We are a start-up that will rent machines to quarries and building sites for haulage and inspection rounds. We need a battery-electric, tracked, unmanned ground vehicle with a sensor housing in front and a railed cargo deck behind.

1. Build 40 a year. The first five must be with pilot customers in nine months.
2. Carry 300 kg. Clear deck area is at least 950 x 750 mm and no more than 700 mm above the ground, because people load it by hand. Provide at least eight strap points.
3. Climb 25 degrees with 300 kg and 35 degrees with 150 kg, without a time limit. Turn on the spot when laden, and hold on those slopes with the power off.
4. Reach 1.2 m/s on the level and drive for four hours between charges.
5. Our chargers serve 51.2 V packs. Total drive power is 5 kW.
6. Laden, keep 160 mm under the belly and absorb a 25 mm stone anywhere under a track; the sensors record while it drives.
7. Fit a 1,250 mm gate and a 2,400 mm trailer bay. Empty mass is at most 450 kg, the trailer's limit.
8. Work in rain and quarry dust.
9. Carry our sensor set: a spinning lidar, 124 mm across with three M5 threads on an 80 mm circle, which should see all round; a forward stereo camera, 136 x 17 x 18 mm; and a positioning antenna with a 5/8-11 thread.
10. Stop by radio, and by buttons within reach from both sides and behind. A dead machine must be towable, with 4 kN on one tow point.
11. Two people with hand tools must be able to change a wheel, the battery or a drive on site.
12. Works cost is at most 35,000 euros. The maker is a sheet-metal and machine shop. It has two fitters for this job and will not pay for press dies or injection moulds.

# The design

**What the slopes ask of each track**

My mass budget is 350 kg, but the pieces add up to an estimated 402 kg. I size on 402, so 702 kg laden. Rolling resistance is taken as 5%. The sprocket has 12 teeth at 72 mm pitch, which gives a 137.5 mm pitch radius.

- 25 degrees, 300 kg: 702 x 9.81 x (0.423 + 0.045) / 2 x 0.1375 = 222 Nm a side.
- 35 degrees, 150 kg: 552 x 9.81 x (0.574 + 0.041) / 2 x 0.1375 = 229 Nm.
- Turning on the spot: 940 mm of track bears on the ground and the tracks are 870 mm apart. With 0.7 side friction each track needs 1.30 kN plus 0.17 kN of rolling, about 203 Nm.

Each side therefore gets 237 Nm rated and 400 Nm peak.

**Main choices**

| Question | Chosen | Rejected, and why |
|---|---|---|
| Where the battery goes | In a hull between the tracks | Above them: track top 436 + pack 210 + deck structure 101 = 747 mm, over the 700 limit |
| Motor direction | Right-angle gearbox, motor pointing aft | Inline: about 387 mm a side, 774 in a hull 576 wide inside |
| Track | Rubber on aramid cord, 27 kg | Steel-cored: about twice the weight, so 456 kg empty, over 450 |
| Wheel support | A sprung link for each wheel | Two-wheel rockers: a 25 mm stone still lifts the rocker's pivot 12.5 mm |
| Small covers | Powder-printed nylon | Injection moulding: a mould for each shape, for 40 or 80 pieces a year |

**From motor to ground**

Each motor gives 2.5 kW and 8 Nm at 3,000 rpm. Through 32:1 that is 256 Nm before losses and 94 rpm, or 1.35 m/s. The gearbox is rated at 250 Nm, with a 500 Nm peak.

The sprocket sits on its own 40 mm shaft in two taper roller bearings. Their housing is bolted to the hull, so ground shocks pass into the hull and not into the gears. The shaft's 32 mm tail has 27 mm left under its keyway. Treated as a 27 mm bar, it sees 103 MPa at 400 Nm. Fatigue at the keyway's notch, and the key's 208 MPa (25 kN on 3 x 40 mm), have still to be assessed.

A spring-applied 12 Nm brake holds 12 x 32 = 384 Nm at the sprocket. Standing on 35 degrees with 300 kg needs 272 Nm. A 16 Nm brake would grab with 512 Nm, more than the gearbox's 500 Nm peak.

**Letting the wheels rise**

There are six twin wheels a side, 235 mm apart. Five stand on level ground and the sixth leads the track up to the idler. Each turns on a cast link with a 90 mm reach, under a rubber spring. A 24-degree swing lifts each of the first five 38 mm; the sixth has 12 degrees and 19 mm. I estimate that 300 kg uses 8 mm on average. The deck's load sits aft of the wheels' middle, so the rear wheels use more.

The links hang in welded boxes under a side beam, and three 44.45 x 3.2 mm cross tubes carry each beam. If one tube took a whole side, 3.44 kN at 143 mm from the hull gives 491 Nm over 3,990 mm³, or 123 MPa in S355. In a turn 0.7 side friction, 280 mm lower, adds 674 Nm: 292 MPa. The welds' fatigue is yet to be calculated. Webs and rings lead this into the belly, past the 1.9 mm hull sides.

**Keeping the track tight without yielding to the drive**

The idler slides in the beam's rear end. A coil spring compressed by 36 mm at 35 N/mm gives 1.26 kN and takes up slack. Behind it, in series, a nitrogen spring starts to yield at 7.4 kN.

The lower run meets the idler at 22 degrees, so peak torque puts 400 / 0.1375 x (1 + cos 22°) = 5.6 kN on it. A full brake stop in reverse puts 384 / 0.1375 x (1 + cos 22°) = 5.4 kN; with a 16 Nm brake it would be 7.2 kN, within 3% of moving the nitrogen spring. Both stay below 7.4, so only a stone or a dropped wheel moves it.

**What 40 a year allows**

| Pieces | Material | Process | What it asks of the shape |
|---|---|---|---|
| Hull | S355 and S235 sheet and plate | Laser, fold, weld | Mostly flat blanks |
| Side beams; hangers | S235; S355 | Laser, fold, weld | Pivot holes reamed after welding |
| Housing, deck | Aluminium 5052-H32, mostly 2.28 and 2.66 mm | Laser, fold, weld | Inside bends of 1.25 thicknesses |
| Wheels, links, idlers | Aluminium A356 | Sand casting, machining | 1.5-degree draft on the links |
| Drive shafts | 42CrMo4 | Turning, milling, grinding | Seal track hardened |
| Sprockets | C45, 12.7 mm | Laser | Teeth induction hardened |
| Rollers, slide liners | Acetal | Turning, milling | Plain outlines |
| Tyres | Natural rubber | Pressed and vulcanised onto the wheel | A plain ring, for one simple mould |
| Pods, caps, filter boxes | PA12 | Powder printing | Hollow, thin walls |

The cost aim decides the castings. There are 960 wheel halves and 480 links a year, so three sand patterns cost less than milling these shapes from solid. Metal dies would be costlier tooling, of the kind the maker avoids.

Bought parts are the tracks, gearboxes, motors, brakes, bearings, springs, battery, controllers and sensors. The tracks are moulded to order without a steel core. That is the longest lead-time risk for the first five machines.

**Dust, rain and cables**

The hull is vented and drained, not watertight, so the main electric units in it are sealed to IP65. Fans draw air through filter mats in the flanks, blow it down over the motors and let it out at the nose. The grilles over the mats have 8 mm cells: through 15 mm ones a finger could push the mat in as far as the fan's blades, 28 mm behind the grille's face. With a side cover or a hatch off a hand can reach a fan, so the isolator is turned off first. A grease-fed lip seal and a labyrinth guard each drive shaft.

The harness runs inside, except for the positioning antenna's lead, which comes down beside its mast. Power passes from the battery through a 200 A fuse, an isolator and two contactors in series. Cables to the stern pass grommets beside the battery. The pan under the hood's vent drains onto the hood, and through two rubber hoses when the nose is up.

**Assembly and service**

1. Weld and coat the hull, beams, housing and railing.
2. Set the bearing housings in the hull, bring up the gear motors from inside, screw the two together through the hull, and add the sprockets.
3. Hang the beams, then pin in the links with their wheels.
4. Fit battery, power tray, housing, electronics, deck and roof.
5. Draw the idlers in by 45 mm, which frees 87 mm of track. Take off the outer wheel halves, fit the tracks, refit the halves and tension the tracks.

For service, the deck slides off astern to free the 43 kg battery. With the roof and electronics tray out, the power tray lifts through the floor, and a gear motor follows once its six screws are out from outside.

**Check against the brief**

| Need | Verdict |
|---|---|
| 40 a year, five in nine months | No press dies or injection moulds, but one simple tyre mould; track delivery to be confirmed, and whether two fitters can finish a machine every 1.3 weeks |
| 300 kg, deck area, height, straps | Area met, 1,070 x 864 mm clear; height met, 622 mm; ten M8 threads for straps, but their eyes are not in the model yet; full load to be tested |
| Slopes, turning, holding | To be tested. On paper the slopes need 222 and 229 Nm against 237; the 3% margin at 35 degrees rests on the estimated mass and on 5% rolling resistance. The brake holds 384 Nm. Turning, grip, balance and the motors' heat on a long climb are also to be tested, balance only after a sum with the load aft |
| 1.2 m/s | Met, 1.35 |
| Four hours | To be tested. 465 W at the tracks is about 620 W at 75% efficiency; with 250 W of electronics, 5.12 kWh lasts 5.9 h |
| 51.2 V, 5 kW | Met, 2 x 2.5 kW at the shafts |
| 160 mm clearance, 25 mm stone | Stone missed on paper; both to be tested. With the load shared evenly there are 179 mm under the drain valves and 30 mm of wheel travel; a deck load sits aft, so both are less toward the stern. With 300 kg on the deck's middle, 39 mm behind the fifth wheel, I estimate that the sixth comes down to the ground, and it has only 19 mm of travel. The rear wheels' places, springs or travel must change, and the clearance be recalculated |
| Gate and trailer | Met: 1,129 mm over the beam bolts; 2,181 mm with shackles forward and idlers out |
| 450 kg | Met on the 402 kg estimate; to be weighed |
| Rain and dust | To be tested |
| Sensors | Mounts met. Recording on the move isn't shown: storage must be chosen and the sensors' shake measured. All-round view missed: the camera post hides about 16 degrees dead ahead, which the two forward cameras cover, and the rod antenna about 2.5 degrees behind on the left. Before release the front camera must move below the lidar's window and the lidar rise until even its lowest beams clear mast, beacon and rod antenna, so that only the thin whip stays in view. How far it rises depends on its lowest beam angle, which the brief doesn't give; the taller stand's sway, and how much sky it hides from the positioning and heading antennas, have to be tested |
| Stops | Met by radio and on both flanks, at 682 mm. The stern button, at 455 mm, is under ISO 13850's 600 mm and must move up; there is no button on the nose |
| Towing | Brakes release by hand. The lug sees 4,000 / (27 x 12.7) = 12 MPa; the welded nose is to be pull-tested |
| Service by two people | To be tested |
| 35,000 euros | Not costed; quotes and shop hours must be added up before release. Served by folded sheet, sand castings and printed covers |

The changes I require before release are not in the model yet: it still has the front camera, lidar and stern button at their old heights and the rear wheels unchanged, and it lacks the strap eyes, the guards for the sprockets, and a brake or lock on the sprockets' side of the gears.

Weak spots that stay open:

- 300 kg on 35 degrees needs 291 Nm, so it is for short climbs only.
- If the gears break, nothing holds that track. It needs a brake or lock on the sprocket's side of them. A full brake grab, 384 Nm, stays under the gearbox's 500 Nm peak, but downhill stops are longer than with a 16 Nm brake and have to be measured.
- If a shock puts the laden machine's whole weight, 6.9 kN, on one wheel, I estimate 327 MPa in a hanger arm of S355. This needs a test.
- The sprockets are open, and a finger can reach them. They need guards before release. How these keep a hand out over and under the side beam too, and how they are held so that they can't bend into the track, has to be worked out. They must then be tried in mud and stones, which could pack behind them.
- The side grilles' 8 mm cells leave 27% less open area than 15 mm ones would. What that costs in airflow has to be measured.
- The tail rail stops only cases that stand on the deck. Anything stacked higher must be strapped, and on slopes every load: on 25 degrees 300 kg can push on the rail with 300 x 9.81 x 0.423 = 1.24 kN, which it is not shown to hold.

design.py (build123d, millimetres) builds the pieces and their assembly, and ends with product, the parts list, where each made piece names the folder of its shop programs. Its other words: bodies: what moves as one, the first standing still; joins: how the copies of a body hold; joints: a tree, each at 0 in the pose drawn; stops: copies that meet at the end of a range; couples: gears, screws, belts and cables; rolls: how it runs on the floor; springs: their two ends; cables: drawn only; order: each copy with the way it comes from, and how far; show: about six seconds of the product at work; along: threaded on before the wire is fixed; carries: the load of its use; yearly: how many are made in a year; spec: the ratings, loads, sizes and flows of such a product; drives: what moves each axis; tools: tool points with their payload. Part 1 of 6:

FILE: design.py
"""Tracked cargo robot: two electric track drives, twelve sprung road wheels, a steel hull, a faceted sensor housing and a railed deck.

x runs aft from the sprocket axis, the left side is -y. Pieces of the running gear have z pointing outward from the track's middle plane.
Turned pieces are lists of (diameter, z[, chamfer]) round their half section.
"""
import contextlib
import functools
import math

from build123d import *


# ---- Stock
PANEL, FLOOR_T, HULL_T, DECK_T, BEAM_T, SKID_T, WEB_T = 2.28, 1.9, 1.9, 2.66, 2.28, 2.28, 3.42
PLATE_5, PLATE_6, PLATE_8, PLATE_10, PLATE_13 = 4.76, 6.35, 7.94, 9.53, 12.7
GASKET_T, GASKET_GAP = 2, 1.5  # closed-cell sponge, squeezed by a quarter
DRAFT = 1.5  # of sand castings
CLEAR = {3: 3.4, 4: 4.5, 5: 5.5, 6: 6.6, 8: 9, 10: 11, 12: 13.5, 16: 17}
COARSE = {3: 0.5, 4: 0.7, 5: 0.8, 6: 1, 8: 1.25, 10: 1.5, 12: 1.75, 16: 2}
CLINCH = {4: (5.4, 7.9, 2), 5: (6.4, 8.7, 2), 6: (8.7, 11, 4)}  # shank, body, height
FLANGED = {5: (8, 11.8, 5), 6: (10, 14.2, 6), 8: (13, 17.9, 8), 12: (18, 26, 12), 16: (24, 34.5, 16)}  # flats, flange, height

# ---- Track, 230 x 72. It is built like a snowmobile's: 22 kg of rubber on aramid cord, and at each pitch a glass-fibre rod with its clips, of 80 g
TRACK_Y, TRACK_W, TRACK_PITCH, TRACK_LINKS = 435, 230, 72, 57
CARCASS, TREAD, CORD = 14, 12, 7.5  # the tread's blocks are plain trapezoids
LUG_IN, LUG_OUT, LUG_H = 17, 32, 26  # guide lugs, from the middle plane
AXLE_Z = 280  # sprocket, beam and idler

# ---- Road wheels and their suspension
WHEEL_D, WHEEL_PITCH, RIM_D, WHEEL_IN, WHEEL_W = 160, 235, 136, 35, 40
SINK = 0.4  # of wheels and rollers into the track's rubber
WHEEL_OUT, WHEEL_Z = WHEEL_IN + WHEEL_W, CARCASS + TREAD + WHEEL_D / 2 - SINK
DISH_D, BACK_DISH_D, WEB_Z, WHEEL_HUB_D, WHEEL_HUB_END = 116, 124, (51, 61), 44, 69
SPOKES, SPOKE_W, SPOKE_R, WINDOW_CORNER = 8, 9, (31, 51), 5
RIM_HOLE_R, RIM_HOLE_D, RIM_HOLE_DEEP = 63, 4, 3
FIRST_WHEEL_X, WHEEL_RISES = 135, (0, 0, 0, 0, 0, 21)  # the last wheel leads the track up to the idler
WHEELS = [(FIRST_WHEEL_X + k * WHEEL_PITCH, WHEEL_Z + rise) for k, rise in enumerate(WHEEL_RISES)]
BEARING_BORE, BEARING_D, BEARING_W = 20, 47, 14  # 6204
LINK_SEAT, IDLER_SEAT, AXLE_SEAT = 47, 46.97, 20.01  # J7 for the ring that stands, P7 and k5 for those that turn; the idler's bearings have C3 clearance
BOSS_D, BOSS_END, BOSS_WAY = 61, 47, 42  # the link's boss reaches into the wheels' dishes, and holds the bearings 80 apart
BOSS_SHOULDER = BOSS_END - BEARING_W
LINK_SHOULDER = BOSS_SHOULDER - 0.1  # the outer rings have 0.2 of end float, so the nuts never load the balls
# Each wheel rides on a swing link of its own, under a rubber spring. Empty, the robot stands on the links' lower heels; 300 kg on the deck lift each wheel by 8, and a bump by 38
REACH, DROP = 90, 19  # from the pivot to the wheel's axle
LINK_WAYS, LINK_SWINGS = (-1, -1, 1, -1, -1, 1), (24, 24, 24, 24, 24, 12)  # -1 leads and 1 trails; the raised wheel has half the travel
PIVOTS = [(x - way * REACH, z + DROP) for (x, z), way in zip(WHEELS, LINK_WAYS)]
HANGER_WEB_T, HANGER_LAND = PLATE_6, 2.2  # the hanger's web is the bump stop; arm and cheek run on past it for the weld
HEEL, HEEL_SPAN = (WHEEL_PITCH - HANGER_WEB_T) / 2 - REACH, (12, 30)  # the hanger's web stands so far behind the pivot; one heel meets it at rest, the other at full swing
HORN_T, HORN_SPAN, HORN_RELIEF, HORN_BACK = 26, (44, 55), 2, (13, 11)  # the upper heel stands on a horn, far from the pivot, which clears the web below the heel and the spring behind it
LINK_T, LINK_LOW, PAD_TOP, PAD = 16, 20, 6, (42, 9)  # the link's web, its depth under the axle, and the flange that bears the spring
PIVOT_BOSS_D, PIVOT_BOSS_END = 36, 23.8  # the link floats 1.4 in its hanger
PIVOT_D, BUSH_D, BUSH_L, BUSH_FLANGE = 20, 23, 16.5, (30, 1.5)  # dry-running bushes, ISO 3547-1
RUBBER_D, RUBBER_BORE, RUBBER_FREE, RUBBER_L, RUBBER_LEVER = 40, 13.5, 63, 56, 38  # ISO 10069-1. It puts 480 N on the wheel at rest, and 1.5 kN at full swing
PAD_PEG = [(0, -2), (13, -2), (12, 8), (0, 11)]  # it and a screw's head centre the spring
SHELF_Z, SHELF_SIZE, SHELF_SCREW = PAD_TOP + RUBBER_L, 46, 8
ARM_IN, ARM_LAP = 26, 25  # the arms lap so far onto the beam's back
ARM_OUT = ARM_IN + PLATE_5
WEB_FOOT, WEB_KNEE, WEB_TOP, WEB_TIP = -32, 76, 200, 12  # over the pivot: a web joins each arm to its inner cheek, and runs up the beam's back
ARM_FOOT, WEB_TOE = -25, 11  # at full swing the guide lugs pass under arms and cheeks, and on both sides of the web's toe, which bears the lower heel
ARM_RIB_OFF = 48  # a cross tube stands over the front arm's web, so a rib on each side of it leads the wheels' side loads from a shelf to the beam's top
ARM_NOSE, ARM_SHOULDER, CHEEK_TOP = (-21, -22, 22), (-48, SHELF_Z), SHELF_Z + PLATE_6 + 4  # from a leading link's pivot
ABUTMENT_D = 28  # axle and sleeve meet the 6204's inner ring well outside its corner radius, and inside its seal
WHEEL_BORE, WHEEL_SEAT_D, WHEEL_SEAT_Z, SLEEVE_FLANGE = ABUTMENT_D, 37, WEB_Z[0] + 1, 3
# The nut, at 150 N m, clamps steel on steel: sleeve, inner ring and shoulder. The wheel is pressed onto the sleeve, and lies between its flange and the nut
WHEEL_SLEEVE = [(AXLE_SEAT + 0.05, BOSS_END), (ABUTMENT_D, BOSS_END), (ABUTMENT_D, WHEEL_SEAT_Z - SLEEVE_FLANGE), (WHEEL_SEAT_D - 1, WHEEL_SEAT_Z - SLEEVE_FLANGE), (WHEEL_SEAT_D - 1, WHEEL_SEAT_Z),
                (WHEEL_BORE + 0.04, WHEEL_SEAT_Z), (WHEEL_BORE + 0.04, WHEEL_HUB_END), (AXLE_SEAT + 0.05, WHEEL_HUB_END)]
WHEEL_BLANK = [(WHEEL_BORE, WHEEL_SEAT_Z), (WHEEL_SEAT_D, WHEEL_SEAT_Z), (WHEEL_SEAT_D, WEB_Z[0], 0), (BACK_DISH_D - 7, WEB_Z[0]), (BACK_DISH_D - 1, WEB_Z[0] - 3), (BACK_DISH_D, WHEEL_IN, 0),
               (RIM_D, WHEEL_IN, 0), (RIM_D, WHEEL_OUT, 0), (DISH_D, WHEEL_OUT, 0), (DISH_D - 1, WEB_Z[1] + 3), (DISH_D - 7, WEB_Z[1]), (WHEEL_HUB_D + 7, WEB_Z[1]), (WHEEL_HUB_D + 1, WEB_Z[1] + 3), (WHEEL_HUB_D, WHEEL_HUB_END, 0),
               (WHEEL_BORE, WHEEL_HUB_END, 0)]
TYRE = [(RIM_D, WHEEL_IN, 0), (WHEEL_D, WHEEL_IN, 3), (WHEEL_D, WHEEL_OUT, 3), (RIM_D, WHEEL_OUT, 0)]
AXLE_END = WHEEL_HUB_END + 19
AXLE_WAIST = [(21, BOSS_SHOULDER - 11), (ABUTMENT_D, BOSS_SHOULDER - 5, 0)]
HALF_AXLE = [*AXLE_WAIST, (ABUTMENT_D, BOSS_SHOULDER, 0.3), (AXLE_SEAT, BOSS_SHOULDER), (AXLE_SEAT, WHEEL_HUB_END - 4), (16, WHEEL_HUB_END - 4), (16, AXLE_END, 1.5), (0, AXLE_END)]
WHEEL_AXLE = [*[(d, -z, *c) for d, z, *c in HALF_AXLE[::-1]], *HALF_AXLE]
PIN_SPIGOT, PIN_TAP = 13, (8, 19, 24)  # a bolt draws the pin's shoulder against the inner cheek, and its outer end lies flush with the arm
PIVOT_PIN = [(0, -ARM_IN - 3), (PIN_SPIGOT - 0.04, -ARM_IN - 3), (PIN_SPIGOT - 0.04, -ARM_IN), (PIVOT_D - 0.04, -ARM_IN), (PIVOT_D - 0.04, ARM_OUT), (0, ARM_OUT)]

# ---- Idler and tensioner. From the beam's seat aft: follower spring, follower cap, recoil spring, tension screw, idler axle.
IDLER_X, IDLER_D, IDLER_W, IDLER_RIM, IDLER_WEB, IDLER_HUB_D, IDLER_HUB_END = 1624, 208, 28, 9, 10, 60, 22
IDLER_DRUM, IDLER_DRUM_END, IDLER_HOLES = (124, 140), 21, (6, 46, 14)  # a closed wheel with a raised drum; its holes: count, radius, size
BEARING_GAP, BEARING_STEP_D = 5.2, 41
BEARING_END = BEARING_GAP / 2 + BEARING_W
CLIP_GROOVE_D, CLIP_GROOVE_W = 49.5, 1.85  # DIN 472
TAKE_UP = (-45, 15)  # drawn right in, the idler frees 87 of track, enough to lift the guide lugs over it
SLIDE_TUBE, SLIDE_WALL, SLIDE_R, SLIDE_BORE = (69.85, 53.975), 3, 6, 34.925
SLIDE_H, SLIDE_W = 69.2, 53.4  # its four faces are milled to size and plated, and run dry in two acetal liners
LINER_WEB, LINER_GAP, LINER_CHAMFER, LINER_R = 2.5, 15, 13, 3.048  # their webs close the beam's windows, and the limit screw runs in the gap between them
SLIDE_PLAY, LINER_PLAY = (0.5, 0.8), 0.8  # of the slide in height and width, and of the liners in height: folds and coat leave 0.1 or more of each
SLIDE_END = IDLER_X + 22
SCREW_D, SCREW_L, SCREW_FLATS, SCREW_HEAD_H, LOCK_NUT_H = 16, 120, 24, 10, 8  # head and lock nut stand free behind the slide, for an open spanner from the side
SCREW_X = SLIDE_END + PLATE_5 + LOCK_NUT_H + TAKE_UP[1]
# The recoil spring holds 7.4 kN. Peak torque puts 5.6 on the idler and a brake stop 5.4, so it stands under both, and yields only to a stone or a dropped wheel
GAS_D, GAS_BORE, GAS_ROD_D, GAS_L, GAS_STROKE = 45.2, 36, 25, 158, 63
GAS_X, GUIDE_L = SCREW_X - SCREW_L, 80
SPRING_L, SPRING_FREE, SPRING_D, SPRING_WIRE, SPRING_COILS = 78, 114, 42, 6, 8  # the follower spring, 35 N/mm and 1.3 kN, tensions the track and takes up its slack
FOLLOWER_GAP, FOLLOWER_FLANGE, ROD_SEAT = 3, 3, (GAS_ROD_D - 0.05, 8)  # its cap is pressed onto the rod, and meets the seat as soon as the drive pulls
SEAT_X = GAS_X - GAS_L - FOLLOWER_FLANGE - SPRING_L
FOLLOWER_CAP = [(0, FOLLOWER_GAP), (28, FOLLOWER_GAP, 2), (28, SPRING_L), (SPRING_D, SPRING_L), (SPRING_D, SPRING_L + FOLLOWER_FLANGE + ROD_SEAT[1]), (ROD_SEAT[0], SPRING_L + FOLLOWER_FLANGE + ROD_SEAT[1]),
                (ROD_SEAT[0], SPRING_L + FOLLOWER_FLANGE), (0, SPRING_L + FOLLOWER_FLANGE)]
SLIDE_X = (SEAT_X - TAKE_UP[0], SLIDE_END)  # 190 of it lie in the liners, so that it does not cock; drawn right in, it meets the seat
COLLAR_X, COLLAR_RIM, COLLAR_LUG = IDLER_X + TAKE_UP[0] - 33, 4, LINER_GAP - 2
WIPER_T, WIPER_SQUEEZE, WIPER_LIP, WIPER_SCREWS = 3, 0.4, 0.2, [(0, -42), (0, 42)]  # a rubber wiper on the collar keeps grit out of the liners
LIMIT_D, LIMIT_HEAD, WELD_NUT = 6, 10, (8, 11, 5)  # a screw under the slide ends its way out at the collar's lug; its nut: pilot, flats, height
LIMIT_X = COLLAR_X - TAKE_UP[1] - LIMIT_HEAD / 2
LINER_X = (SEAT_X + 0.5, COLLAR_X + PLATE_6 - 0.5)
IDLER_FACE = [(IDLER_HUB_D, IDLER_HUB_END, 0), (IDLER_HUB_D + 1, IDLER_WEB / 2 + 2), (IDLER_HUB_D + 5, IDLER_WEB / 2), (IDLER_DRUM[0] - 5, IDLER_WEB / 2), (IDLER_DRUM[0] - 1, IDLER_WEB / 2 + 2),
              (IDLER_DRUM[0], IDLER_DRUM_END, 1), (IDLER_DRUM[1], IDLER_DRUM_END, 1), (IDLER_DRUM[1] + 1, IDLER_WEB / 2 + 2), (IDLER_DRUM[1] + 5, IDLER_WEB / 2),
              (IDLER_D - 2 * IDLER_RIM - 4, IDLER_WEB / 2), (IDLER_D - 2 * IDLER_RIM, IDLER_WEB / 2 + 2), (IDLER_D - 2 * IDLER_RIM + 0.5, IDLER_W / 2, 0), (IDLER_D, IDLER_W / 2, 1)]
IDLER_BLANK = [(BEARING_STEP_D, -IDLER_HUB_END), *[(d, -z, *c) for d, z, *c in IDLER_FACE], *IDLER_FACE[::-1], (IDLER_SEAT, IDLER_HUB_END), (IDLER_SEAT, -BEARING_END), (BEARING_STEP_D, -BEARING_END)]
BEARING_SPACER, SPACER_EDGE = [(20.2, 0), (28, 0), (28, BEARING_GAP), (20.2, BEARING_GAP)], 0.3

# ---- Side beam, brackets and carrier rollers
BEAM_X, BEAM_H, BEAM_R, BEAM_INSIDE = (110, COLLAR_X), 100.4, 14, SLIDE_W + SLIDE_PLAY[1] + 2 * LINER_WEB  # a folded channel with a welded back, so that the laser cuts its windows
BEAM_IN = ARM_OUT + BEAM_T
BEAM_OUT, SLIDE_MID = BEAM_IN + BEAM_INSIDE + BEAM_T, BEAM_IN + BEAM_INSIDE / 2
LINER_H, LINER_DEEP = BEAM_H - 2 * BEAM_T - LINER_PLAY, (BEAM_INSIDE - LINER_GAP) / 2
IDLER_AXLE = [(0, -41), (16, -41, 1.5), (16, -BEARING_END - 1), (BEARING_BORE - 0.02, -BEARING_END - 1), (BEARING_BORE - 0.02, BEARING_END), (28, BEARING_END), (28, SLIDE_MID - SLIDE_W / 2),
              (SLIDE_BORE - 0.2, SLIDE_MID - SLIDE_W / 2), (SLIDE_BORE - 0.2, SLIDE_MID + SLIDE_W / 2, 1), (0, SLIDE_MID + SLIDE_W / 2)]
BEAM_WINDOW_H, WINDOW_RIM, BAND_W, BAND_AHEAD = 26, 6, 12, 56
# each frame: where its copies start, and its windows from there
WINDOW_FRAMES = {"Short window frame": ((148, 338), [(0, 44)]), "Long window frame": ((575, 980), [(0, 42), (62, 148), (168, 210)]), "End window frame": ((1358,), [(0, 40), (56, 136), (152, 172)])}
BRACKET_X, BRACKET_W, BRACKET_LOW = (490, 885, 1280), 76, 42
BRACKET_OUT, BEAM_LOW = BEAM_OUT + PLATE_10, AXLE_Z - BEAM_H / 2
SLEEVE_D, SLEEVE_BORE, STUB_D, SLEEVE_IN = 38.1, 32, 30, ARM_OUT - 2  # the play takes up two weldments' scatter, and the end bolt clamps the sleeve
CROSS_D, CROSS_WALL, STUB_COLLAR, STUB_SPIGOT = 44.45, 3.2, 6, 12
SHIM = (SLEEVE_BORE, 45, 1)  # DIN 988; its thickness is picked so that the beam lies on all three collars
SLEEVE = [(SLEEVE_BORE, SLEEVE_IN), (SLEEVE_D, SLEEVE_IN), (SLEEVE_D, BRACKET_OUT), (SLEEVE_BORE, BRACKET_OUT)]
STUB_FACE = SLEEVE_IN - SHIM[2]
STUB_SEAT = STUB_FACE - STUB_COLLAR
STUB_AXLE = [(0, STUB_SEAT - STUB_SPIGOT), (37.8, STUB_SEAT - STUB_SPIGOT, 1), (37.8, STUB_SEAT), (44, STUB_SEAT), (44, STUB_FACE), (STUB_D, STUB_FACE), (STUB_D, BRACKET_OUT - 3, 2), (0, BRACKET_OUT - 3)]
CROSS_Y = TRACK_Y + STUB_SEAT
END_TAP = (16, 32, 40)  # thread, its depth, the drill's
CAP_H = 11
BOSS_CAP = [(17, 0), (60, 0), (60, 6, 1.5), (44, 6), (44, CAP_H, 1.5), (17, CAP_H)]
ROLLER_D, ROLLER_W, ROLLER_RISE, ROLLER_BAR, ROLLER_TAP = 100, 28, 80, 20.637, (12, 20, 27)
ROLLER_BEARING = (15, 32, 9)  # 6002: bore, outside, width
ROLLER_HOLES = (6, 33, 18)  # count, radius, size
ROLLER_SEAT, ROLLER_SHOULDER = ROLLER_BEARING[1] - 0.08, ROLLER_W / 2 - ROLLER_BEARING[2]
HALF_ROLLER = [(28, ROLLER_SHOULDER, 0), (ROLLER_SEAT, ROLLER_SHOULDER), (ROLLER_SEAT, ROLLER_W / 2), (ROLLER_D, ROLLER_W / 2, 2)]
ROLLER = [*[(d, -z, *c) for d, z, *c in HALF_ROLLER], *HALF_ROLLER[::-1]]
ROLLER_AXLE = [(0, -ROLLER_W / 2 - 4), (ROLLER_BEARING[0] - 0.02, -ROLLER_W / 2 - 4), (ROLLER_BEARING[0] - 0.02, ROLLER_W / 2), (ROLLER_BAR, ROLLER_W / 2, 1), (ROLLER_BAR, BEAM_OUT), (0, BEAM_OUT)]
ROLLER_SPACER = [(ROLLER_BEARING[0] + 0.2, -ROLLER_SHOULDER), (19, -ROLLER_SHOULDER), (19, ROLLER_SHOULDER), (ROLLER_BEARING[0] + 0.2, ROLLER_SHOULDER)]  # between the inner rings
ROLLER_GROOVE = (14.3, -ROLLER_W / 2 - 1.2, -ROLLER_W / 2 - 0.1)  # DIN 471

# ---- Hull
HULL_Y, HULL_X, HULL_TOP, BELLY_Z = 290, (-300, 1715), 521, 190
HULL_IN = HULL_Y - HULL_T
KNEE_Z, KNEE_R, BOW_X, BOW_R, NOSE_END = 355, 16, -130, 250, 30
STERN = (1600, 320)  # where the belly turns up, and the height of the stern's knee
SKID_END = 950  # under drives and battery the belly is a thicker sheet
LEDGE_W, LEDGE_PAD, LEDGE_X = 20, 40, (-215, 1715)  # it has its full width only at the screws
FLOOR_SCREWS = [(x, s * (HULL_Y + LEDGE_W / 2)) for x in (-180, 50, 280, 530, 960, 1560, 1690) for s in (-1, 1)]
GUSSET_X = (160, 720, 1100, 1480)
BULKHEAD_X, LOOM_Y, LOOM_Z, LOOM_HOLE = (575, 930), 272, 470, 16  # the stern's cables pass grommets beside the battery
WATER_WAY = (150, 24)  # water runs through bulkheads and webs to the drains: from the middle, size
CROSS_WEB_TOP, CROSS_WEB_SNIPE = AXLE_Z - CROSS_D / 2, 16  # a web under each cross tube leads the tracks' side forces into the belly, past the hull's thin sides
CROSS_WEB_HOLES, TUBE_DOUBLER_D = (6, 78, 36), 84  # count, pitch, size
DRAIN_X, DRAIN_D = (70, 1560), 12  # one-way valves let water out, and none in
STRINGER_TOP, STRINGER = 378, [(HULL_X[0] + HULL_T, 16), (-84, 44), (84, 44), (435, 22), (BULKHEAD_X[0], 16)]  # (x, width); it takes the track's pull off the hull's side
STRINGER_EAR = (24, 78)  # they bear the power tray
STRINGER_LOW = STRINGER_TOP - PLATE_6
BOW_FRAME = (24, 50)  # depth at the sides and behind the tow lugs
LASHING, STERN_LASHING_Z = (-215, 335), 400

# ---- Drive
TEETH, SPROCKET_R, TOOTH_R, SPROCKET_WINDOW_R, SPROCKET_SPOKE = 12, 130, 149, (58, 116), 16  # the ring behind the disc
DISC_D, DISC_TEETH, DISC_TIP_D, DISC_IN, DISC_WINDOWS, DISC_WINDOW_R = 166, 16, 188, 63, 12, (60, 74)
HUB_D, HUB_BOLTS, HUB_BOLT_R, HUB_BACK, HUB_END = 60, 6, 42, -20, 78
SHAFT_D, SHAFT_TAIL_D, SHAFT_TAIL = 40, 32, -232
HUB_KEY, TAIL_KEY, MOTOR_KEY, BRAKE_KEY = (12, 8, 50, 5), (10, 8, 50, 5), (6, 6, 32, 3.5), (6, 6, 14, 3.5)  # DIN 6885: width, height, length, depth
HUB_KEY_Z, TAIL_KEY_Z, MOTOR_KEY_Z = 14, -201, -29
WALL_Z = HULL_Y - TRACK_Y
GEAR_Z = WALL_Z - HULL_T - PLATE_10
TAPER_D, TAPER_T, CONES, CONE_WAY = 80, 19.75, (-162, -42), 69.85  # 30208, back to back; the nut stands clear of the housing, for a hook spanner
CUP_SEAT, CONE_SEAT = 79.96, 40.02  # P7 and m6
FLANGE_D, FLANGE_T, FLANGE_BOLT_R, SPIGOT_D, HOUSING_D = 164, 14, 68, 100, 96
HOUSING_END, HUB_SKIRT = HUB_BACK - 2, (HOUSING_D + 1.5, 12)  # the hub's skirt (bore, length) reaches over the housing, and the two make a labyrinth
SEAL = (50, 85, 10)  # DIN 3760. Its lip faces outward and runs on a hardened, plunge-ground collar
SEAL_Z, PURGE_Z = HOUSING_END - 2 - SEAL[2], -105  # grease from a nipple passes the outer bearing, lifts the lip, and drives mud out of the labyrinth
PURGE_TAP, PURGE_PORT = (6, 8, 16), Pos(HOUSING_D / 2, 0, PURGE_Z) * Rot(0, 90, 0)
O_RING, O_GROOVE = (150, 3), (75, 79, 2.3)  # outside the bolts; groove: radii, depth
BONDED_SEAL = (10.7, 16, 1.5)  # under each bolt's head
BEARING_HOUSING = [(CUP_SEAT, GEAR_Z - 5, 1), (SPIGOT_D - 0.06, GEAR_Z - 5, 1), (SPIGOT_D - 0.06, WALL_Z), (FLANGE_D, WALL_Z), (FLANGE_D, WALL_Z + FLANGE_T), (HOUSING_D, WALL_Z + FLANGE_T), (HOUSING_D, HOUSING_END, 1),
                   (SEAL[1], HOUSING_END, 1), (SEAL[1], SEAL_Z), (CUP_SEAT, SEAL_Z), (CUP_SEAT, CONES[1] - TAPER_T), (CONE_WAY, CONES[1] - TAPER_T), (CONE_WAY, CONES[0] + TAPER_T), (CUP_SEAT, CONES[0] + TAPER_T)]
SHAFT_THREAD = (CONES[0] - 11, CONES[0] + 2)
DRIVE_SHAFT = [(0, SHAFT_TAIL), (SHAFT_TAIL_D - 0.05, SHAFT_TAIL, 1), (SHAFT_TAIL_D - 0.05, SHAFT_THREAD[0]), (CONE_SEAT, SHAFT_THREAD[0], 1.2), (CONE_SEAT, CONES[1]), (SEAL[0], CONES[1]), (SEAL[0], HUB_BACK, 1.5),
               (SHAFT_D - 0.05, HUB_BACK), (SHAFT_D - 0.05, HUB_END - 1, 1), (0, HUB_END - 1)]
SPROCKET_HUB = [(SHAFT_D, HUB_BACK, 1), (HUB_SKIRT[0], HUB_BACK), (HUB_SKIRT[0], HUB_BACK - HUB_SKIRT[1]), (108, HUB_BACK - HUB_SKIRT[1]), (108, -PLATE_13 / 2), (HUB_D, -PLATE_13 / 2), (HUB_D, HUB_END, 1), (SHAFT_D, HUB_END)]
SPROCKET_DRUM = [(HUB_D + 0.3, PLATE_13 / 2, 1), (106, PLATE_13 / 2), (106, DISC_IN), (HUB_D + 0.3, DISC_IN)]
DRUM_HOLE = 16  # between the bolts
RING_Z = DISC_IN + PLATE_6
CLAMP_RING = [(HUB_D + 0.3, RING_Z), (112, RING_Z), (112, RING_Z + 12, 1), (103, RING_Z + 12, 1), (103, RING_Z + 4), (HUB_D + 0.3, RING_Z + 4)]
RATIO, DRIVE_TORQUE, GEAR_D, GEAR_L, MOTOR_OFF = 32, (237, 400), 160, 125, 66  # rated and peak N m at the sprocket: rated torque takes 300 kg up 25 degrees, or 150 kg up 35
MOTOR_X, MOTOR_L, MOTOR_D, MOTOR_FLANGE, MOTOR_BOLTS, MOTOR_RPM = 177, 170, 124, 130, 102.5, 3000
BRAKE_D, BRAKE_L, BRAKE_BOLT_R, ENCODER_EARS = 128, 48.4, 56, 40
RELEASE_R, RELEASE_Z = 140, 4  # where the pull cable leaves the brake's hand release
RELEASE_SWITCH = (100, -4)  # where the lead leaves the switch that the release lever opens

# ---- Housing. Each wall's section is a list of (inset, z) on the inside of the sheet.
FLOOR_TOP = HULL_TOP + FLOOR_T
WALL_Y, CORNER_FRONT_Y, CORNER_SIDE_X = 516, 288, -142
FRONT_X = HULL_X[0] + PANEL
PILLAR_X, COWL_X, COWL_Y, COWL_KNEE, COWL_TOP_Y = (234, 335), 570, 428, 812, 265
CHIN, CHIN_Z, WALL_TOP = 20, 552, 750
WAIST_Z, ROOF_Z, LAP = (724, 755, 792), 864, 30
WAIST_INSET, ROOF_INSET = {"front": 45, "corner": 25, "side": 20}, {"front": 230, "corner": 142, "side": 120}
ROOF_UNDER = ROOF_Z + PANEL + GASKET_GAP
ROOF_TOP = ROOF_UNDER + PANEL
TAPE_W, TONGUE = 20, 13  # the roof lies on sponge tape all round, and a tongue of each pillar carries that under the shoulder's end
STUD_Z, WAIST_STUDS, LID_SCREWS = 737, {"corner": (-90, 90), "side": (-90, 185)}, {"front": (-262, 262), "corner": (-45,), "side": (-60, 200)}
GRILLE_X, GRILLE_Z, GRILLE_SIZE, GRILLE_SCREWS, CELL, CELL_WEB = 52, 646, (260, 86), (290, 126), 8, 2.4  # the cells keep fingers from the fan behind the mat
GRILLE_STAY = (GRILLE_SCREWS[0] / 2, -38)  # a third screw at its rear edge
FAN_PITCH, FAN_BORE = 105, 115.6
# The side cover comes off with its grille, and the mat then pulls out of the box that carries the fan
FILTER, FILTER_T, PLENUM, BOX_WALL, BOX_FLANGE, BOX_STUDS = (270, 118), 8, 12, 2, (278, 156, 3), (200, 140)
FAN_OFF = FILTER_T + PLENUM + BOX_WALL
STRIP_U, STRIP_SIZE, STRIP_SCREWS = -127, (12, 160), [(0, v) for v in (-66, -22, 22, 66)]  # covers the seam at each front corner
BEZEL_Z, BEZEL_BASE, BEZEL_TOP, BEZEL_H, POCKET, BEZEL_SCREWS = 638, (226, 164), (196, 140), 14, (160, 112), (178, 124)
SILL_SCREWS = [(-28, -66), (28, -66)]  # two smaller ones along the bezel's lower edge
SPOT_SEAT, SPOT_V = (54, -38), (8, -32)
HATCH_U, HATCH_V, HATCH_SIZE, HATCH_WAY, HATCH_SCREWS = 90, 72, (270, 64), (226, 40), (250, 44)
VENT_V, VENT_SIZE, VENT_RIM, VENT_LUG = 67, (460, 110), 20, (36, 26)
# A pan under the vent catches rain and lets it out on the hood again. Nose up, its rear wall leads it to two hoses, which end under the floor
PAN_V, PAN_L, PAN_W, PAN_DROP, PAN_WALL = LAP + 1.5, 110, 426, 14, 16
HOSE_STUB_D, HOSE_STUB_BORE, HOSE_STUB_L, HOSE_STUB_FLANGE = 9.5, 6.5, 22, (18, 2)  # a hose stub, welded on by its flange
DRAIN_SPIGOT = [(HOSE_STUB_BORE, -FLOOR_T), (HOSE_STUB_D, -FLOOR_T), (HOSE_STUB_D, 0), (HOSE_STUB_FLANGE[0], 0), HOSE_STUB_FLANGE, (HOSE_STUB_D, HOSE_STUB_FLANGE[1]), (HOSE_STUB_D, HOSE_STUB_L), (HOSE_STUB_BORE, HOSE_STUB_L)]
PAN_DRAINS, FLOOR_DRAIN = [(s * (PAN_W / 2 - 12), PAN_L - 14) for s in (-1, 1)], (-100, 330)
LAMP_Y, LAMP_SIZE, LAMP_BAR, LAMP_BAR_SCREW, LAMP_BAR_TAP = 188, (56, 30, 20), (316, 28.575, 15.875), 110, (5, 9.5, 12.5)
LOUVRE_Y, LOUVRE_Z, LOUVRE_OUT, LOUVRE_TAB = 180, (452, 568), (36, 16), 26
LOUVRE_SCREWS = [(s * (LOUVRE_Y + 17), z) for z in (466, 556) for s in (-1, 1)]
SWITCH_Z, SOCKET_Z, PILLAR_MID = 682, 628, 278
PILLAR_STUDS = [(PILLAR_X[1] - 20, z) for z in (568, 586)]
PILLAR_SLOTS, PILLAR_VENT_V = [(PILLAR_X[1] - 20, z) for z in (624, 674, 724)], 22
VENT_PATCH = (46, 26, 0.3)  # a membrane behind the pillar's slots and perforation passes air, and no water
CHIN_SCREW = (PILLAR_MID + 8, 16)
# Behind the left cowl's slots a baffle catches spray and lets it out at the lowest two; air leaves by a collared window in its far corner
BAFFLE, BAFFLE_DEEP, BAFFLE_WALL = [(380, 635), (564, 635), (564, 660), (486, 660), (486, 798), (380, 798)], 14, 2
BAFFLE_WAY, BAFFLE_WAY_AT = (12, 100), (476, 735)
# The cowls are stepped. A raised cap on each overhangs as an eave: its top as (y, z), its plan as (x, y), and its wall
CAP_TOP, CAP_EAVE, CAP_WALL = [(274, 871), (444, 829), (452, 823)], 812, 2.5
CAP_RIB_X = (380, 430, 480)  # its ribs and its rim are bonded to the cowl
CAP_PLAN = [(PILLAR_X[1] + 0.5, 274, 1), (496, 274, 6), (508, 372, 60), (570, 432, 10), (564, 452, 4), (PILLAR_X[1] + 0.5, 452, 1)]
# On the left one a frame stands out below it, with louvres, a corner post and a sill round the two lowest slots. Its blocks: x, z and how far each stands out
COWL_SLOTS, COWL_SLOT, LOUVRE_ROWS, LOUVRE_SLOT = [(440, 646), (528, 646)], (70, 22), [(418, z) for z in range(706, 791, 21)], (70, 9)
COWL_BLOCKS = [((376, 572), (627, 665), 24), ((378, 458), (655, 682), 17), ((543, 566), (655, 811), 11), ((541, 568), (770, 790), 17)]
SERVICE_Z, SERVICE_WAY, SERVICE_RIM = 734, (560, 168), 20  # a hatch in the back wall, an arm's length from the fuses and plugs
SERVICE_SCREWS = [((SERVICE_WAY[0] + SERVICE_RIM) * (k / 3 - 0.5), SERVICE_Z + s * (SERVICE_WAY[1] + SERVICE_RIM) / 2) for k in range(4) for s in (-1, 1)]
RECEIVER_AT, RECEIVER_SCREWS = (500, 738), 110
# on the right cowl, out of the cargo's way: where, and the nut's thread
CONTROLS = [("Isolator", (388, 760), 25), ("Charge socket", (466, 760), 32), ("Start switch", (530, 760), 22), ("Brake release", (425, 655), 16), ("Brake release", (510, 655), 16)]
STERN_HOLES = {"stop": (-170, 455, 22.3), "camera": (0, 470, 20.4)}
SONAR_Y, SONAR_Z, SONAR_HOLE = (-215, 0, 215), 386, 18.4

# ---- Roof
LIDAR_X, LIDAR_D, LIDAR_H, LIDAR_BAND, LIDAR_SCREW_R = 296, 124, 104, (24, 76), 40
PEDESTAL_H, PEDESTAL_WALL, PEDESTAL_COLUMN = 62, 4, 15
PEDESTAL_BOLT_R, PEDESTAL_BOLT_ANGLES = 56, (60, 120, 240, 300)  # four bolts from under the roof pass through its columns into the lidar's plate
ROOF_RIB_X, ROOF_RIB_Y, ROOF_RIB_H = (190, COWL_X - 3), 66, 30  # two ribs carry the lidar to the rear frame and the back wall
ROOF_TAB, ROOF_TAB_Y = (22, 40), 120  # the roof is screwed to both by tabs
ROOF_TABS = [(x, s * ROOF_TAB_Y) for x in (PILLAR_X[1] + ROOF_TAB[0] / 2, COWL_X - ROOF_TAB[0] / 2) for s in (-1, 1)]
# Pedestal and nose are waisted: the radius of each at the plinth, the waist and the top, and the heights of plinth and waist
PEDESTAL_R, NOSE_R, PLINTH_H, PEDESTAL_WAIST = (96, 74, 94), (42, 27, 39), 23, 40
NOSE_X, NOSE_EYE = -84, (115, 43, 22)  # from the lidar's axis; a round recess in each cheek: its bearing, height and size
LIDAR_Z = ROOF_TOP + PEDESTAL_H + PLATE_13
SUN_CAP_H, SUN_CAP_SINK, SUN_CAP_WALL = 24, (10, 6), 3
SUN_CAP = [(0, 0), (112, 0), (112, 8), (190, 8, 1.5), (190, SUN_CAP_H, 3), (0, SUN_CAP_H)]
POST_X, POST_SCREWS, POST_BORE, POST_EYE = -108, [(15, -7), (15, 7)], 0, 77  # from the lidar's axis; the rest from the post's
POST_W, POST_SIDE = 28, [(-20, 0, 0), (42, 0, 0), (42, 3, 2), (11, 9, 26), (11, 95, 9), (-27, 95, 20), (-38, 62, 2), (-11, 62, 5), (-11, 10, 12)]
# The mast stands on a plate that is screwed to the roof. Ahead of it, flush with its top, a low pod holds the stereo camera, whose flat front lies flush with its face
POD_X, POD_W, POD_TOP, POD_WALL = (-140, -98), 176, ROOF_TOP + PLATE_8, 3
POD_SCREWS, POD_HOLE = [(s * 78, 158) for s in (-1, 1)], (36, 173, 22)  # screws and the cable's hole lie on the hood
STEREO, STEREO_CORNER, STEREO_Z, STEREO_SCREWS = (136, 17, 18), 3, 865, (-20, 20)  # it is bedded in sealant, and screwed from behind
MAST_X, WHIP_X, MAST_WAY, FLAT_AERIAL_X, ROD_AERIAL = -58, 72, (-18, -8), 482, (455, -195)
MAST_PLATE, MAST_PLATE_SCREWS = [(POD_X[1], POD_W / 2, 2), (-60, POD_W / 2, 30), (42, 52, 16)], [(x, s * y) for x, y in ((-50, 68), (24, 40)) for s in (-1, 1)]
MAST_SEAT, MAST_FLANGE, MAST_SCREW_R, MAST_TAP = 22, 5, 25, (16, 28, 34)  # foot and neck screw into the tube
MAST_FOOT = [(0, 0), (62, 0), (62, MAST_FLANGE, 1), (38, MAST_FLANGE), (38, MAST_SEAT, 1), (MAST_TAP[0], MAST_SEAT), (MAST_TAP[0], MAST_SEAT + 24, 1.5), (0, MAST_SEAT + 24)]
MAST_H, NECK_H = 128, 8
MAST_TUBE = [(0, 0), (30, 0), (30, 66, 0), (36, 72, 0), (36, 110, 0), (31, 114, 0), (31, MAST_H), (0, MAST_H)]
MAST_GROOVES = [(34, z, z + 1.3) for z in (82, 92, 102)]
MAST_NECK = [(0, -24), (MAST_TAP[0], -24, 1.5), (MAST_TAP[0], 0), (25, 0), (25, NECK_H), (15.875, NECK_H), (15.875, NECK_H + 22, 1), (0, NECK_H + 22)]  # 5/8-11 for the antenna

# ---- Bumper and shackles
BUMPER_D, BUMPER_WALL, BUMPER_X, BAR_Z, BAR_Y = 38.1, 2, -362, 428, 280
HOOP_Y, HOOP_TOP, HOOP_R, HOOP_NOTCH = 243, 592, 58, 10
MOUNT_Y, MOUNT_Z, MOUNT_BOLTS, GUSSET_Z = (214, 286), (398, 516), [(229, 413), (229, 501), (258, 454)], 490
GUARD_D, GUARD_Y, GUARD_FOOT, GUARD_R, GUARD_LEG = 9.525, 272, 470, 15, 20
GUARD_X = HULL_X[0] - PLATE_10 - GUARD_D / 2
SHACKLE_Y, SHACKLE_X, SHACKLE_Z = 140, -333, 370

# ---- Deck and rails. The skirt is a list of (y, z) on the inside of the sheet.
DECK_TOP, DECK_END = 622, 1692
DECK_UNDER = DECK_TOP - DECK_T
SKIRT = [(498, FLOOR_TOP), (517, CHIN_Z), (497, 585), (497, DECK_UNDER)]
TAIL_X = (1738, 1746, 1728)
DECK_X = PILLAR_X[1] + GASKET_GAP
SKIRT_SEAL, SKIRT_SQUEEZE = [(0, 12), (3, 7), (10, 7)], 1.8  # a sponge lip on the floor's edge, as (height, thickness); skirt and tail plate squeeze it by a quarter
RIB_X, RIB_Y, RIB_FLANGE, RIB_WINDOW = (580, 880, 1125, 1385, 1600), 452, 32, (84, 52)
DECK_SCREWS = [(x + 19, y) for x in RIB_X for y in (-420, 0, 420)]
TIE_DOWNS, TIE_TAP = [(x, s * (HULL_Y + LEDGE_W / 2)) for x in range(660, 1461, 200) for s in (-1, 1)], (8, 19, 24)  # pillars lead the straps' pull to the hull's ledges; an eye takes a blanking screw's place
TIE_BAR = 19.05
TIE_PILLAR = [(0, 0), (TIE_BAR, 0), (TIE_BAR, DECK_UNDER - FLOOR_TOP), (0, DECK_UNDER - FLOOR_TOP)]
DECK_GAP = 5  # round the cowl's inside; a rubber strip closes it
RAIL_D, RAIL_WALL, RAIL_Y, RAIL_RISE, RAIL_X = 15.875, 1.5, 474, 74, (PILLAR_X[1] + PLATE_5, 1680)
RAIL_Z, RAIL_TAB_DROP, POST_PAD = DECK_TOP + RAIL_RISE, 22, (110, 26)  # a tab screws the rail to the housing, and pads under the deck back its posts
POST_AT = (595, 985, 1325, 1630)

RAIL_POST = [(0, 0), (36, 0), (36, 4, 1), (17, 4), (17, 12, 0), (12, 17, 0), (12, RAIL_RISE - RAIL_D / 2), (0, RAIL_RISE - RAIL_D / 2)]
GUARD_HOOP_D, GUARD_HOOP_WALL, GUARD_HOOP_X, GUARD_HOOP_Y, GUARD_HOOP_H, GUARD_HOOP_R = 25.4, 1.5, 1668, 451, 268, 55
TAIL_RAIL_D, TAIL_RAIL_Y = 22.225, GUARD_HOOP_Y - 8  # closes the railing between the hoop's legs, behind the cases
FOOT_FLANGE, FOOT_TAP, POST_TAP = 5, (8, 19, 24), (6, 15, 19)  # taps
HOOP_FOOT = [(0, 0), (38, 0), (38, FOOT_FLANGE, 1), (22.2, FOOT_FLANGE), (22.2, 30, 1), (0, 30)]
# A fender closes each flank under the deck: its side, where it leaves the hull and where its side begins, its lower edge, and its raked tail
FENDER_T, FENDER_Y, FENDER_X, FENDER_LOW, FENDER_TAIL = 1.52, 492, (-60, 145), 452, [(1733, HULL_TOP), (1640, 422)]
FENDER_FLANGE, FENDER_SCREWS = 26, [(x, FENDER_Y - 15) for x in (195, 560, 940, 1320, 1640)]

# ---- Electrics
BATTERY_X, BATTERY, BATTERY_EARS, BATTERY_RAIL_H = 737, (240, 470, 210), (180, 504), 28
BATTERY_Z = BELLY_Z + HULL_T + BATTERY_RAIL_H
POWER_X, POWER_Y, POWER_Z = (50, 540), 232, STRINGER_TOP  # the tray lifts straight out through the floor's hatch
POWER_SCREWS = [(x, s * (POWER_Y - 12)) for x in (70, 186, 340, 520) for s in (-1, 1)]
BAY_FANS = [(MOTOR_X + MOTOR_L / 2, s * 168) for s in (-1, 1)]  # each blows the housing's filtered air down on a motor, and on past its gearbox to the nose
TRAY_X, TRAY_Y, ISOLATOR_H = (-130, 380), 270, 20
TRAY_Z = FLOOR_TOP + ISOLATOR_H
ISOLATORS = [(x, s * y) for x, y in ((-112, 205), (362, 256)) for s in (-1, 1)]
# bought units on flanges: length, width, height, screw, sockets along the top
UNITS = {"Motor controller": (200, 136, 56, 6, 7), "Converter": (120, 130, 48, 5, 3), "Main fuse": (120, 40, 36, 5, 2), "Auxiliary fuse": (80, 26, 24, 4, 2), "Contactor": (120, 60, 56, 5, 5),
         "Computer": (200, 130, 60, 4, 6), "Ethernet switch": (200, 70, 36, 4, 8), "Radio": (150, 90, 34, 4, 3), "Positioning receiver": (130, 64, 30, 4, 3), "Safety relay": (240, 56, 60, 4, 12),
         "Return bar": (120, 30, 20, 5, 4), "Inertial unit": (64, 40, 24, 4, 1)}
ON_POWER_TRAY = [("Motor controller", 124, -104, -90), ("Motor controller", 124, 104, 90), ("Converter", 465, 140, 0), ("Return bar", 465, 52, 0), ("Contactor", 465, -68, 0), ("Contactor", 465, -2, 0),
                 ("Main fuse", 465, -130, 0), ("Auxiliary fuse", 465, -176, 0)]
ON_TRAY = [("Computer", 0, -165, 0), ("Ethernet switch", -10, 0, 0), ("Radio", -20, 130, 0), ("Positioning receiver", 190, 215, 0), ("Safety relay", 228, -215, 0)]
INERTIAL_AT = (470, -264)
BOARD, BOARD_T, BOARD_CORNER, STANDOFF_H = (140, 100), 1.6, 3, 8
BOARD_POSTS = [(x, s * y) for x, y in ((-65, 45), (0, 45), (65, 45)) for s in (-1, 1)]
BOARD_AT = {"Controller board": (250, -58), "Fuse board": (250, 58)}
TERMINAL_ROWS = {"Controller board": (("supply", "CAN", "host", "stop", "front sonar"), ("left brake", "right brake", "enable", "lamps", "rear sonar")),
                 "Fuse board": (("supply", "beacon", "left fan", "right fan"), ("controller", "computer", "network", "safety"))}
TERMINALS = {board: {name: (24 * (k - (len(row) - 1) / 2), v) for row, v in zip(rows, (34, -34)) for k, name in enumerate(row)} for board, rows in TERMINAL_ROWS.items()}
COVER_X, COVER, COVER_WALL, COVER_SCREWS = 250, (160, 236, 62), 2.5, (130, 256)
PANE_SIZE, PANE_WINDOW, PANE_PITCH, PANE_T, PANE_NOTCH = (150, 104), (122, 88), 136, 3, 8  # the leads lie in the notches of a clear pane; with that off, fuses and plugs pull straight up

# ---- Cargo: x from and to, the near face, width, height. The cases are drawn shut, without their insides
GREY_CASE, BLACK_CASE, ORANGE_BOX, RED_CASE = (586, 1062, -432, 340, 150), (586, 1146, -402, 200, 184), (1150, 1650, -434, 380, 150), (1156, 1646, -424, 330, 72)
BLACK_LID, BLACK_INSET, BLACK_CORNER = (148, 166), 11, 24  # the lid's rim from and to, how far it overhangs the body, and its cut corners
BLACK_RIB_W, BLACK_LATCH_X, BLACK_LATCH_W, BLACK_GRIP_W, BLACK_BANDS = 8, 182, 48, 68, (45, 90)  # latches and handle lie between ribs
GREY_SEAM, GREY_CORNER, GREY_FRAME, GREY_FRAME_Z, GREY_FRAME_OUT = 122, 20, (236, 108), 66, 14  # a raised frame carries the grey case's handle
GREY_POCKETS, GREY_LATCH_Z = [(s * 170, 42) for s in (-1, 1)], (84, 116)
FOOT_H = 6


# ======== Helpers
UP = (Align.CENTER, Align.CENTER, Align.MIN)
DOWN = (Align.CENTER, Align.CENTER, Align.MAX)
CUT = Mode.SUBTRACT


def polar(r, degrees):
    return r * math.cos(math.radians(degrees)), r * math.sin(math.radians(degrees))


def circle_of(r, count, start=0):
    return [polar(r, start + 360 * k / count) for k in range(count)]


def corners(size, at=(0, 0)):
    return [(at[0] + i * size[0] / 2, at[1] + j * size[1] / 2) for i in (-1, 1) for j in (-1, 1)]


def broken(profile, edge=0.5):
    """The (radius, z) points of a turned profile, with a lead-in chamfer on each outside corner."""
    points, out = [Vector(p[0] / 2, p[1]) for p in profile], []
    sense = sum(a.cross(b).Z for a, b in zip(points, points[1:] + points[:1]))
    for k, p in enumerate(points):
        before, after = (points[k - 1] - p).normalized(), (points[(k + 1) % len(points)] - p).normalized()
        size = profile[k][2] if len(profile[k]) > 2 else edge
        out += [p + before * size, p + after * size] if size and p.X and after.cross(before).Z * sense > 0 else [p]
    return [(p.X, p.Y) for p in out]


def half_section(profile, edge=0.5):
    return Face(Wire.make_polygon([(r, 0, z) for r, z in broken(profile, edge)]))


def turn(profile, edge=0.5, mode=Mode.ADD):
    revolve(half_section(profile, edge), Axis.Z, mode=mode)


def rod(d, low, high, at=((0, 0),), mode=Mode.ADD):
    with Locations(*[(x, y, low) for x, y in at]):
        Cylinder(d / 2, high - low, align=UP, mode=mode)


def block(xs, ys, zs, mode=Mode.ADD):
    with Locations((sum(xs) / 2, sum(ys) / 2, sum(zs) / 2)):
        Box(abs(xs[1] - xs[0]), abs(ys[1] - ys[0]), abs(zs[1] - zs[0]), mode=mode)


def slab(size, r, low, high, at=(0, 0), mode=Mode.ADD, plane=Plane.XY):
    """A rectangle with round corners, extruded."""
    with BuildSketch(plane.offset(low)) as outline:
        with Locations(at):
            RectangleRounded(*size, r)
    extrude(outline.sketch, high - low, mode=mode)


def rounded(points, r):
    """A face through points (x, y[, radius]) with round corners."""
    ps, edges, ends = [Vector(p[0], p[1]) for p in points], [], []
    if sum(a.cross(b).Z for a, b in zip(ps, ps[1:] + ps[:1])) < 0:
        return rounded(points[::-1], r)
    for k, p in enumerate(ps):
        u, v, radius = (ps[k - 1] - p).normalized(), (ps[(k + 1) % len(ps)] - p).normalized(), points[k][2] if len(points[k]) > 2 else r
        half = math.radians(u.get_angle(v)) / 2
        ends.append((p + u * (radius / math.tan(half)), p + v * (radius / math.tan(half))))
        if radius:
            edges.append(Edge.make_three_point_arc(ends[-1][0], p + (u + v).normalized() * (radius / math.sin(half) - radius), ends[-1][1]))
    face = Face(Wire(edges + [Edge.make_line(a[1], b[0]) for a, b in zip(ends, ends[1:] + ends[:1])]))
    return face if face.normal_at().Z > 0 else -face


def spoke_windows(count, radii, spoke, r):
    """The openings between straight spokes."""
    with BuildSketch(mode=Mode.PRIVATE) as openings:
        Circle(radii[1])
        Circle(radii[0], mode=CUT)
        with PolarLocations(0, count):
            Rectangle(radii[1] + 1, spoke, align=(Align.MIN, Align.CENTER), mode=CUT)
        fillet([v for v in openings.vertices() if abs(v.Y) > 1e-6], r)
    return openings.sketch


def pierce(plane, points, d, reach=7):
    """Holes square through a sheet that lies on the plane."""
    with Locations(*[plane.location * Pos(u, v) for u, v in points]):
        Cylinder(d / 2, 2 * reach, mode=CUT)


def window(plane, points, size, r=4, reach=7):
    opening = Solid.extrude(rounded([(*p, r) for p in (corners(size)[k] for k in (0, 2, 3, 1))], 0), (0, 0, 2 * reach))
    add([plane.location * Pos(u, v, -reach) * opening for u, v in points], mode=CUT)


def honeycomb(size, cell, web, at=(0, 0)):
    """Hexagons that fill a rectangle."""
    dx, dy = (cell + web) * math.sqrt(3) / 2, cell + web
    nx, ny = int(size[0] / 2 / dx), int(size[1] / 2 / dy)
    middles = [(at[0] + i * dx, at[1] + (j + i % 2 / 2) * dy) for i in range(-nx, nx + 1) for j in range(-ny - i % 2, ny + 1)]
    return [Face(Wire.make_polygon([(x + u, y + v) for u, v in circle_of(cell / math.sqrt(3), 6)])) for x, y in middles]


def blind_hole(d, depth, drilled, at=Location()):
    """A tapped hole from z = 0 down: the thread at its major diameter, then the core hole and the drill's point."""
    core = round(d - COARSE[d], 1)
    with Locations(at):
        add(Solid.revolve(half_section([(0, 0), (d, 0), (d, -depth), (core, -depth), (core, -drilled), (0, -drilled - 0.3 * core)], 0), 360, Axis.Z), mode=CUT)


def keyway(key, d, z):
    """A round-ended keyway on the +y side of a shaft."""
    with BuildSketch(Plane((0, d / 2 - key[3], z), (0, 0, 1), (0, 1, 0))) as slot:
        SlotOverall(key[2], key[0])
    extrude(slot.sketch, key[1], mode=CUT)


def keyway_top(key, d):
    return d / 2 + key[1] - key[3] + 0.3


def clip_groove(groove):
    d, low, high = groove
    turn([(d, low), (d + 6, low), (d + 6, high), (d, high)], 0, CUT)


def hub_keyway(key, d, low, high):
    block((-key[0] / 2, key[0] / 2), (0, keyway_top(key, d)), (low, high), CUT)


def fold(t, facets, inside, radii=None, star=False):
    """A sheet through a chain of flat facets, bent where they meet; in a star all hang on the first. Its thickness lies on the side away from the point inside."""
    facets, bends = [[Vector(p) for p in f] for f in facets], []
    normal = lambda f: sum((a.cross(b) for a, b in zip(f, f[1:] + f[:1])), Vector()).normalized()
    if normal(facets[0]).dot(facets[0][0] - Vector(inside)) < 0:
        facets[0].reverse()
    for a, b, r in zip(facets[:1] * len(facets) if star else facets, facets[1:], radii or [t * 1.25] * len(facets)):
        apart = lambda: min(((a[i - 1] - b[j]).length + (a[i] - b[j - 1]).length, i, j) for i in range(len(a)) for j in range(len(b)))
        first = apart()
        b.reverse()
        if first < apart():
            b.reverse()
        _, i, j = apart()
        na, nb, start, along = normal(a), normal(b), a[i - 1], (a[i] - a[i - 1]).normalized()
        ua, ub, angle = na.cross(along), along.cross(nb), na.get_angle(nb)
        to_axis = -r if ub.dot(na) < 0 else r + t
        setback = abs(to_axis) * math.tan(math.radians(angle / 2))
        slid = lambda f, k, other, u: (f[k] + (f[other % len(f)] - f[k]) * (setback / (f[other % len(f)] - f[k]).dot(u)) - start).dot(along)
        low, high = max(slid(a, i - 1, i - 2, ua), slid(b, j, j + 1, ub)), min(slid(a, i, i + 1, ua), slid(b, j - 1, j - 2, ub))
        a[i - 1], a[i], b[j], b[j - 1] = (start + along * s + u * setback for u in (ua, ub) for s in (low, high))
        edge = Face(Wire.make_polygon([a[i - 1], a[i], a[i] + na * t, a[i - 1] + na * t]))
        bends.append(Solid.revolve(edge, angle, Axis(a[i] + na * to_axis, na.cross(nb))))
    add([*[Solid.extrude(Face(Wire.make_polygon(f)), normal(f) * t) for f in facets], *bends])


def along_x(section, x0, x1):
    """Facets from a section of (y, z)."""
    return [[(x0, *p), (x1, *p), (x1, *q), (x0, *q)] for p, q in zip(section, section[1:])]


def along_y(section, y0, y1):
    """Facets from a section of (x, z)."""
    return [[(p[0], y0, p[1]), (p[0], y1, p[1]), (q[0], y1, q[1]), (q[0], y0, q[1])] for p, q in zip(section, section[1:])]


def other_hand(part, about=Plane.XZ):
    with BuildPart() as mirrored:
        add(part.mirror(about))
    return mirrored.part


def level(z):
    return Plane.XY.offset(z)


def across(x):
    """A plane across the robot, with y and z as its coordinates."""
    return Plane.YZ.offset(x)


def flank(y):
    """A plane on the left flank, with x and z as its coordinates."""
    return Plane.XZ.offset(y)


def meet(*planes):
    a, b, c = (p.z_dir for p in planes)
    da, db, dc = (p.z_dir.dot(p.origin) for p in planes)
    return (b.cross(c) * da + c.cross(a) * db + a.cross(b) * dc) / a.dot(b.cross(c))


def facet(plane, *bounds):
    """The corners of the part of a plane that the other planes fence in."""
    return [meet(plane, p, q) for p, q in zip(bounds, bounds[1:] + bounds[:1])]


def opposite(plane):
    """The same plane on the other side of the robot; its u runs the other way."""
    flip = lambda v: Vector(v.X, -v.Y, v.Z)
    return Plane(flip(plane.origin), -flip(plane.x_dir), flip(plane.z_dir))


# ---- The planes of the housing's front and left side
CORNER_RUN = Vector(CORNER_SIDE_X - FRONT_X, CORNER_FRONT_Y - WALL_Y).normalized()
PLAN = {"front": (Vector(FRONT_X, 0), Vector(0, -1)), "side": (Vector(0, -WALL_Y), Vector(1, 0)),
        "corner": (Vector(FRONT_X + CORNER_SIDE_X, -CORNER_FRONT_Y - WALL_Y) / 2, CORNER_RUN)}


def slope(wall, low, high):
    """The plane through two (inset, z) of a wall's section: u runs along the wall, v up from low."""
    point, run = PLAN[wall]
    a, b = (point + Vector(-run.Y, run.X) * inset + Vector(0, 0, z) for inset, z in (low, high))
    return Plane(a, run, run.cross(b - a))


WALL = {w: slope(w, (0, 0), (0, 1)) for w in PLAN}
CHINS = {w: slope(w, (CHIN, FLOOR_TOP), (0, CHIN_Z)) for w in PLAN}
WAIST = {w: WALL[w].offset(PANEL) for w in PLAN}
BEVEL = {w: slope(w, (-PANEL, WAIST_Z[1]), (WAIST_INSET[w], WAIST_Z[2])) for w in PLAN}
LEDGE = {w: slope(w, (WAIST_INSET[w], WAIST_Z[2]), (ROOF_INSET[w], ROOF_Z)) for w in PLAN}
LID = {w: LEDGE[w].offset(PANEL + GASKET_GAP) for w in PLAN}
CHIN_FOOT, EAVES, LID_SCREW_V = level(FLOOR_TOP + 1.32), level(WAIST_Z[2] + 4), 18
PILLAR_SECTION = [(WALL_Y - CHIN - 20, FLOOR_TOP + PANEL), (WALL_Y - CHIN + 4, FLOOR_TOP + PANEL), (WALL_Y + PANEL, CHIN_Z), (WALL_Y + PANEL, WAIST_Z[1]), (WALL_Y - WAIST_INSET["side"], WAIST_Z[2]), (WALL_Y - ROOF_INSET["side"], ROOF_Z)]
COWL_SECTION = [(COWL_Y, FLOOR_TOP), (COWL_Y, COWL_KNEE), (COWL_TOP_Y, ROOF_Z)]
PILLAR_CHIN, COWL_TOP = (Plane((0, -p[0], p[1]), (1, 0, 0), (0, p[1] - q[1], p[0] - q[0])) for p, q in (PILLAR_SECTION[1:3], COWL_SECTION[1:]))
PILLAR_SCREW, COWL_SCREWS = (280, PILLAR_SECTION[-1][0] - 20), [(x, COWL_TOP_Y - 19) for x in (375, 545)]
VENT_SCREWS = corners((VENT_SIZE[0] - VENT_RIM, VENT_SIZE[1] - VENT_RIM - 38))
SPOT_PLANE = Plane((SPOT_SEAT[0], 0, SPOT_SEAT[1]), (0, 1, 0), (-CORNER_RUN.X, 0, -CORNER_RUN.Y))  # in the lamp pocket, facing ahead; its u is up


def unit_screws(name, at=(0, 0), angle=0):
    l, w, _, d, _ = UNITS[name]
    spots = corners((l - 2 * d - 4, w - 2 * d - 4)) if w > 100 else [(s * (l / 2 - d - 2), 0) for s in (-1, 1)]
    return [tuple(Vector(at) + Vector(spot).rotate(Axis.Z, angle))[:2] for spot in spots]


def unit_sockets(name):
    l, _, _, _, count = UNITS[name]
    return [((k - (count - 1) / 2) * (l - 40) / count, 0) for k in range(count)]


def grille_screws(s):
    return [*corners(GRILLE_SCREWS), (-s * GRILLE_STAY[0], GRILLE_STAY[1])]


def corner_nuts():
    return [(STRIP_U, BEZEL_Z + v) for _, v in STRIP_SCREWS] + [(u, BEZEL_Z + v) for u, v in SILL_SCREWS]
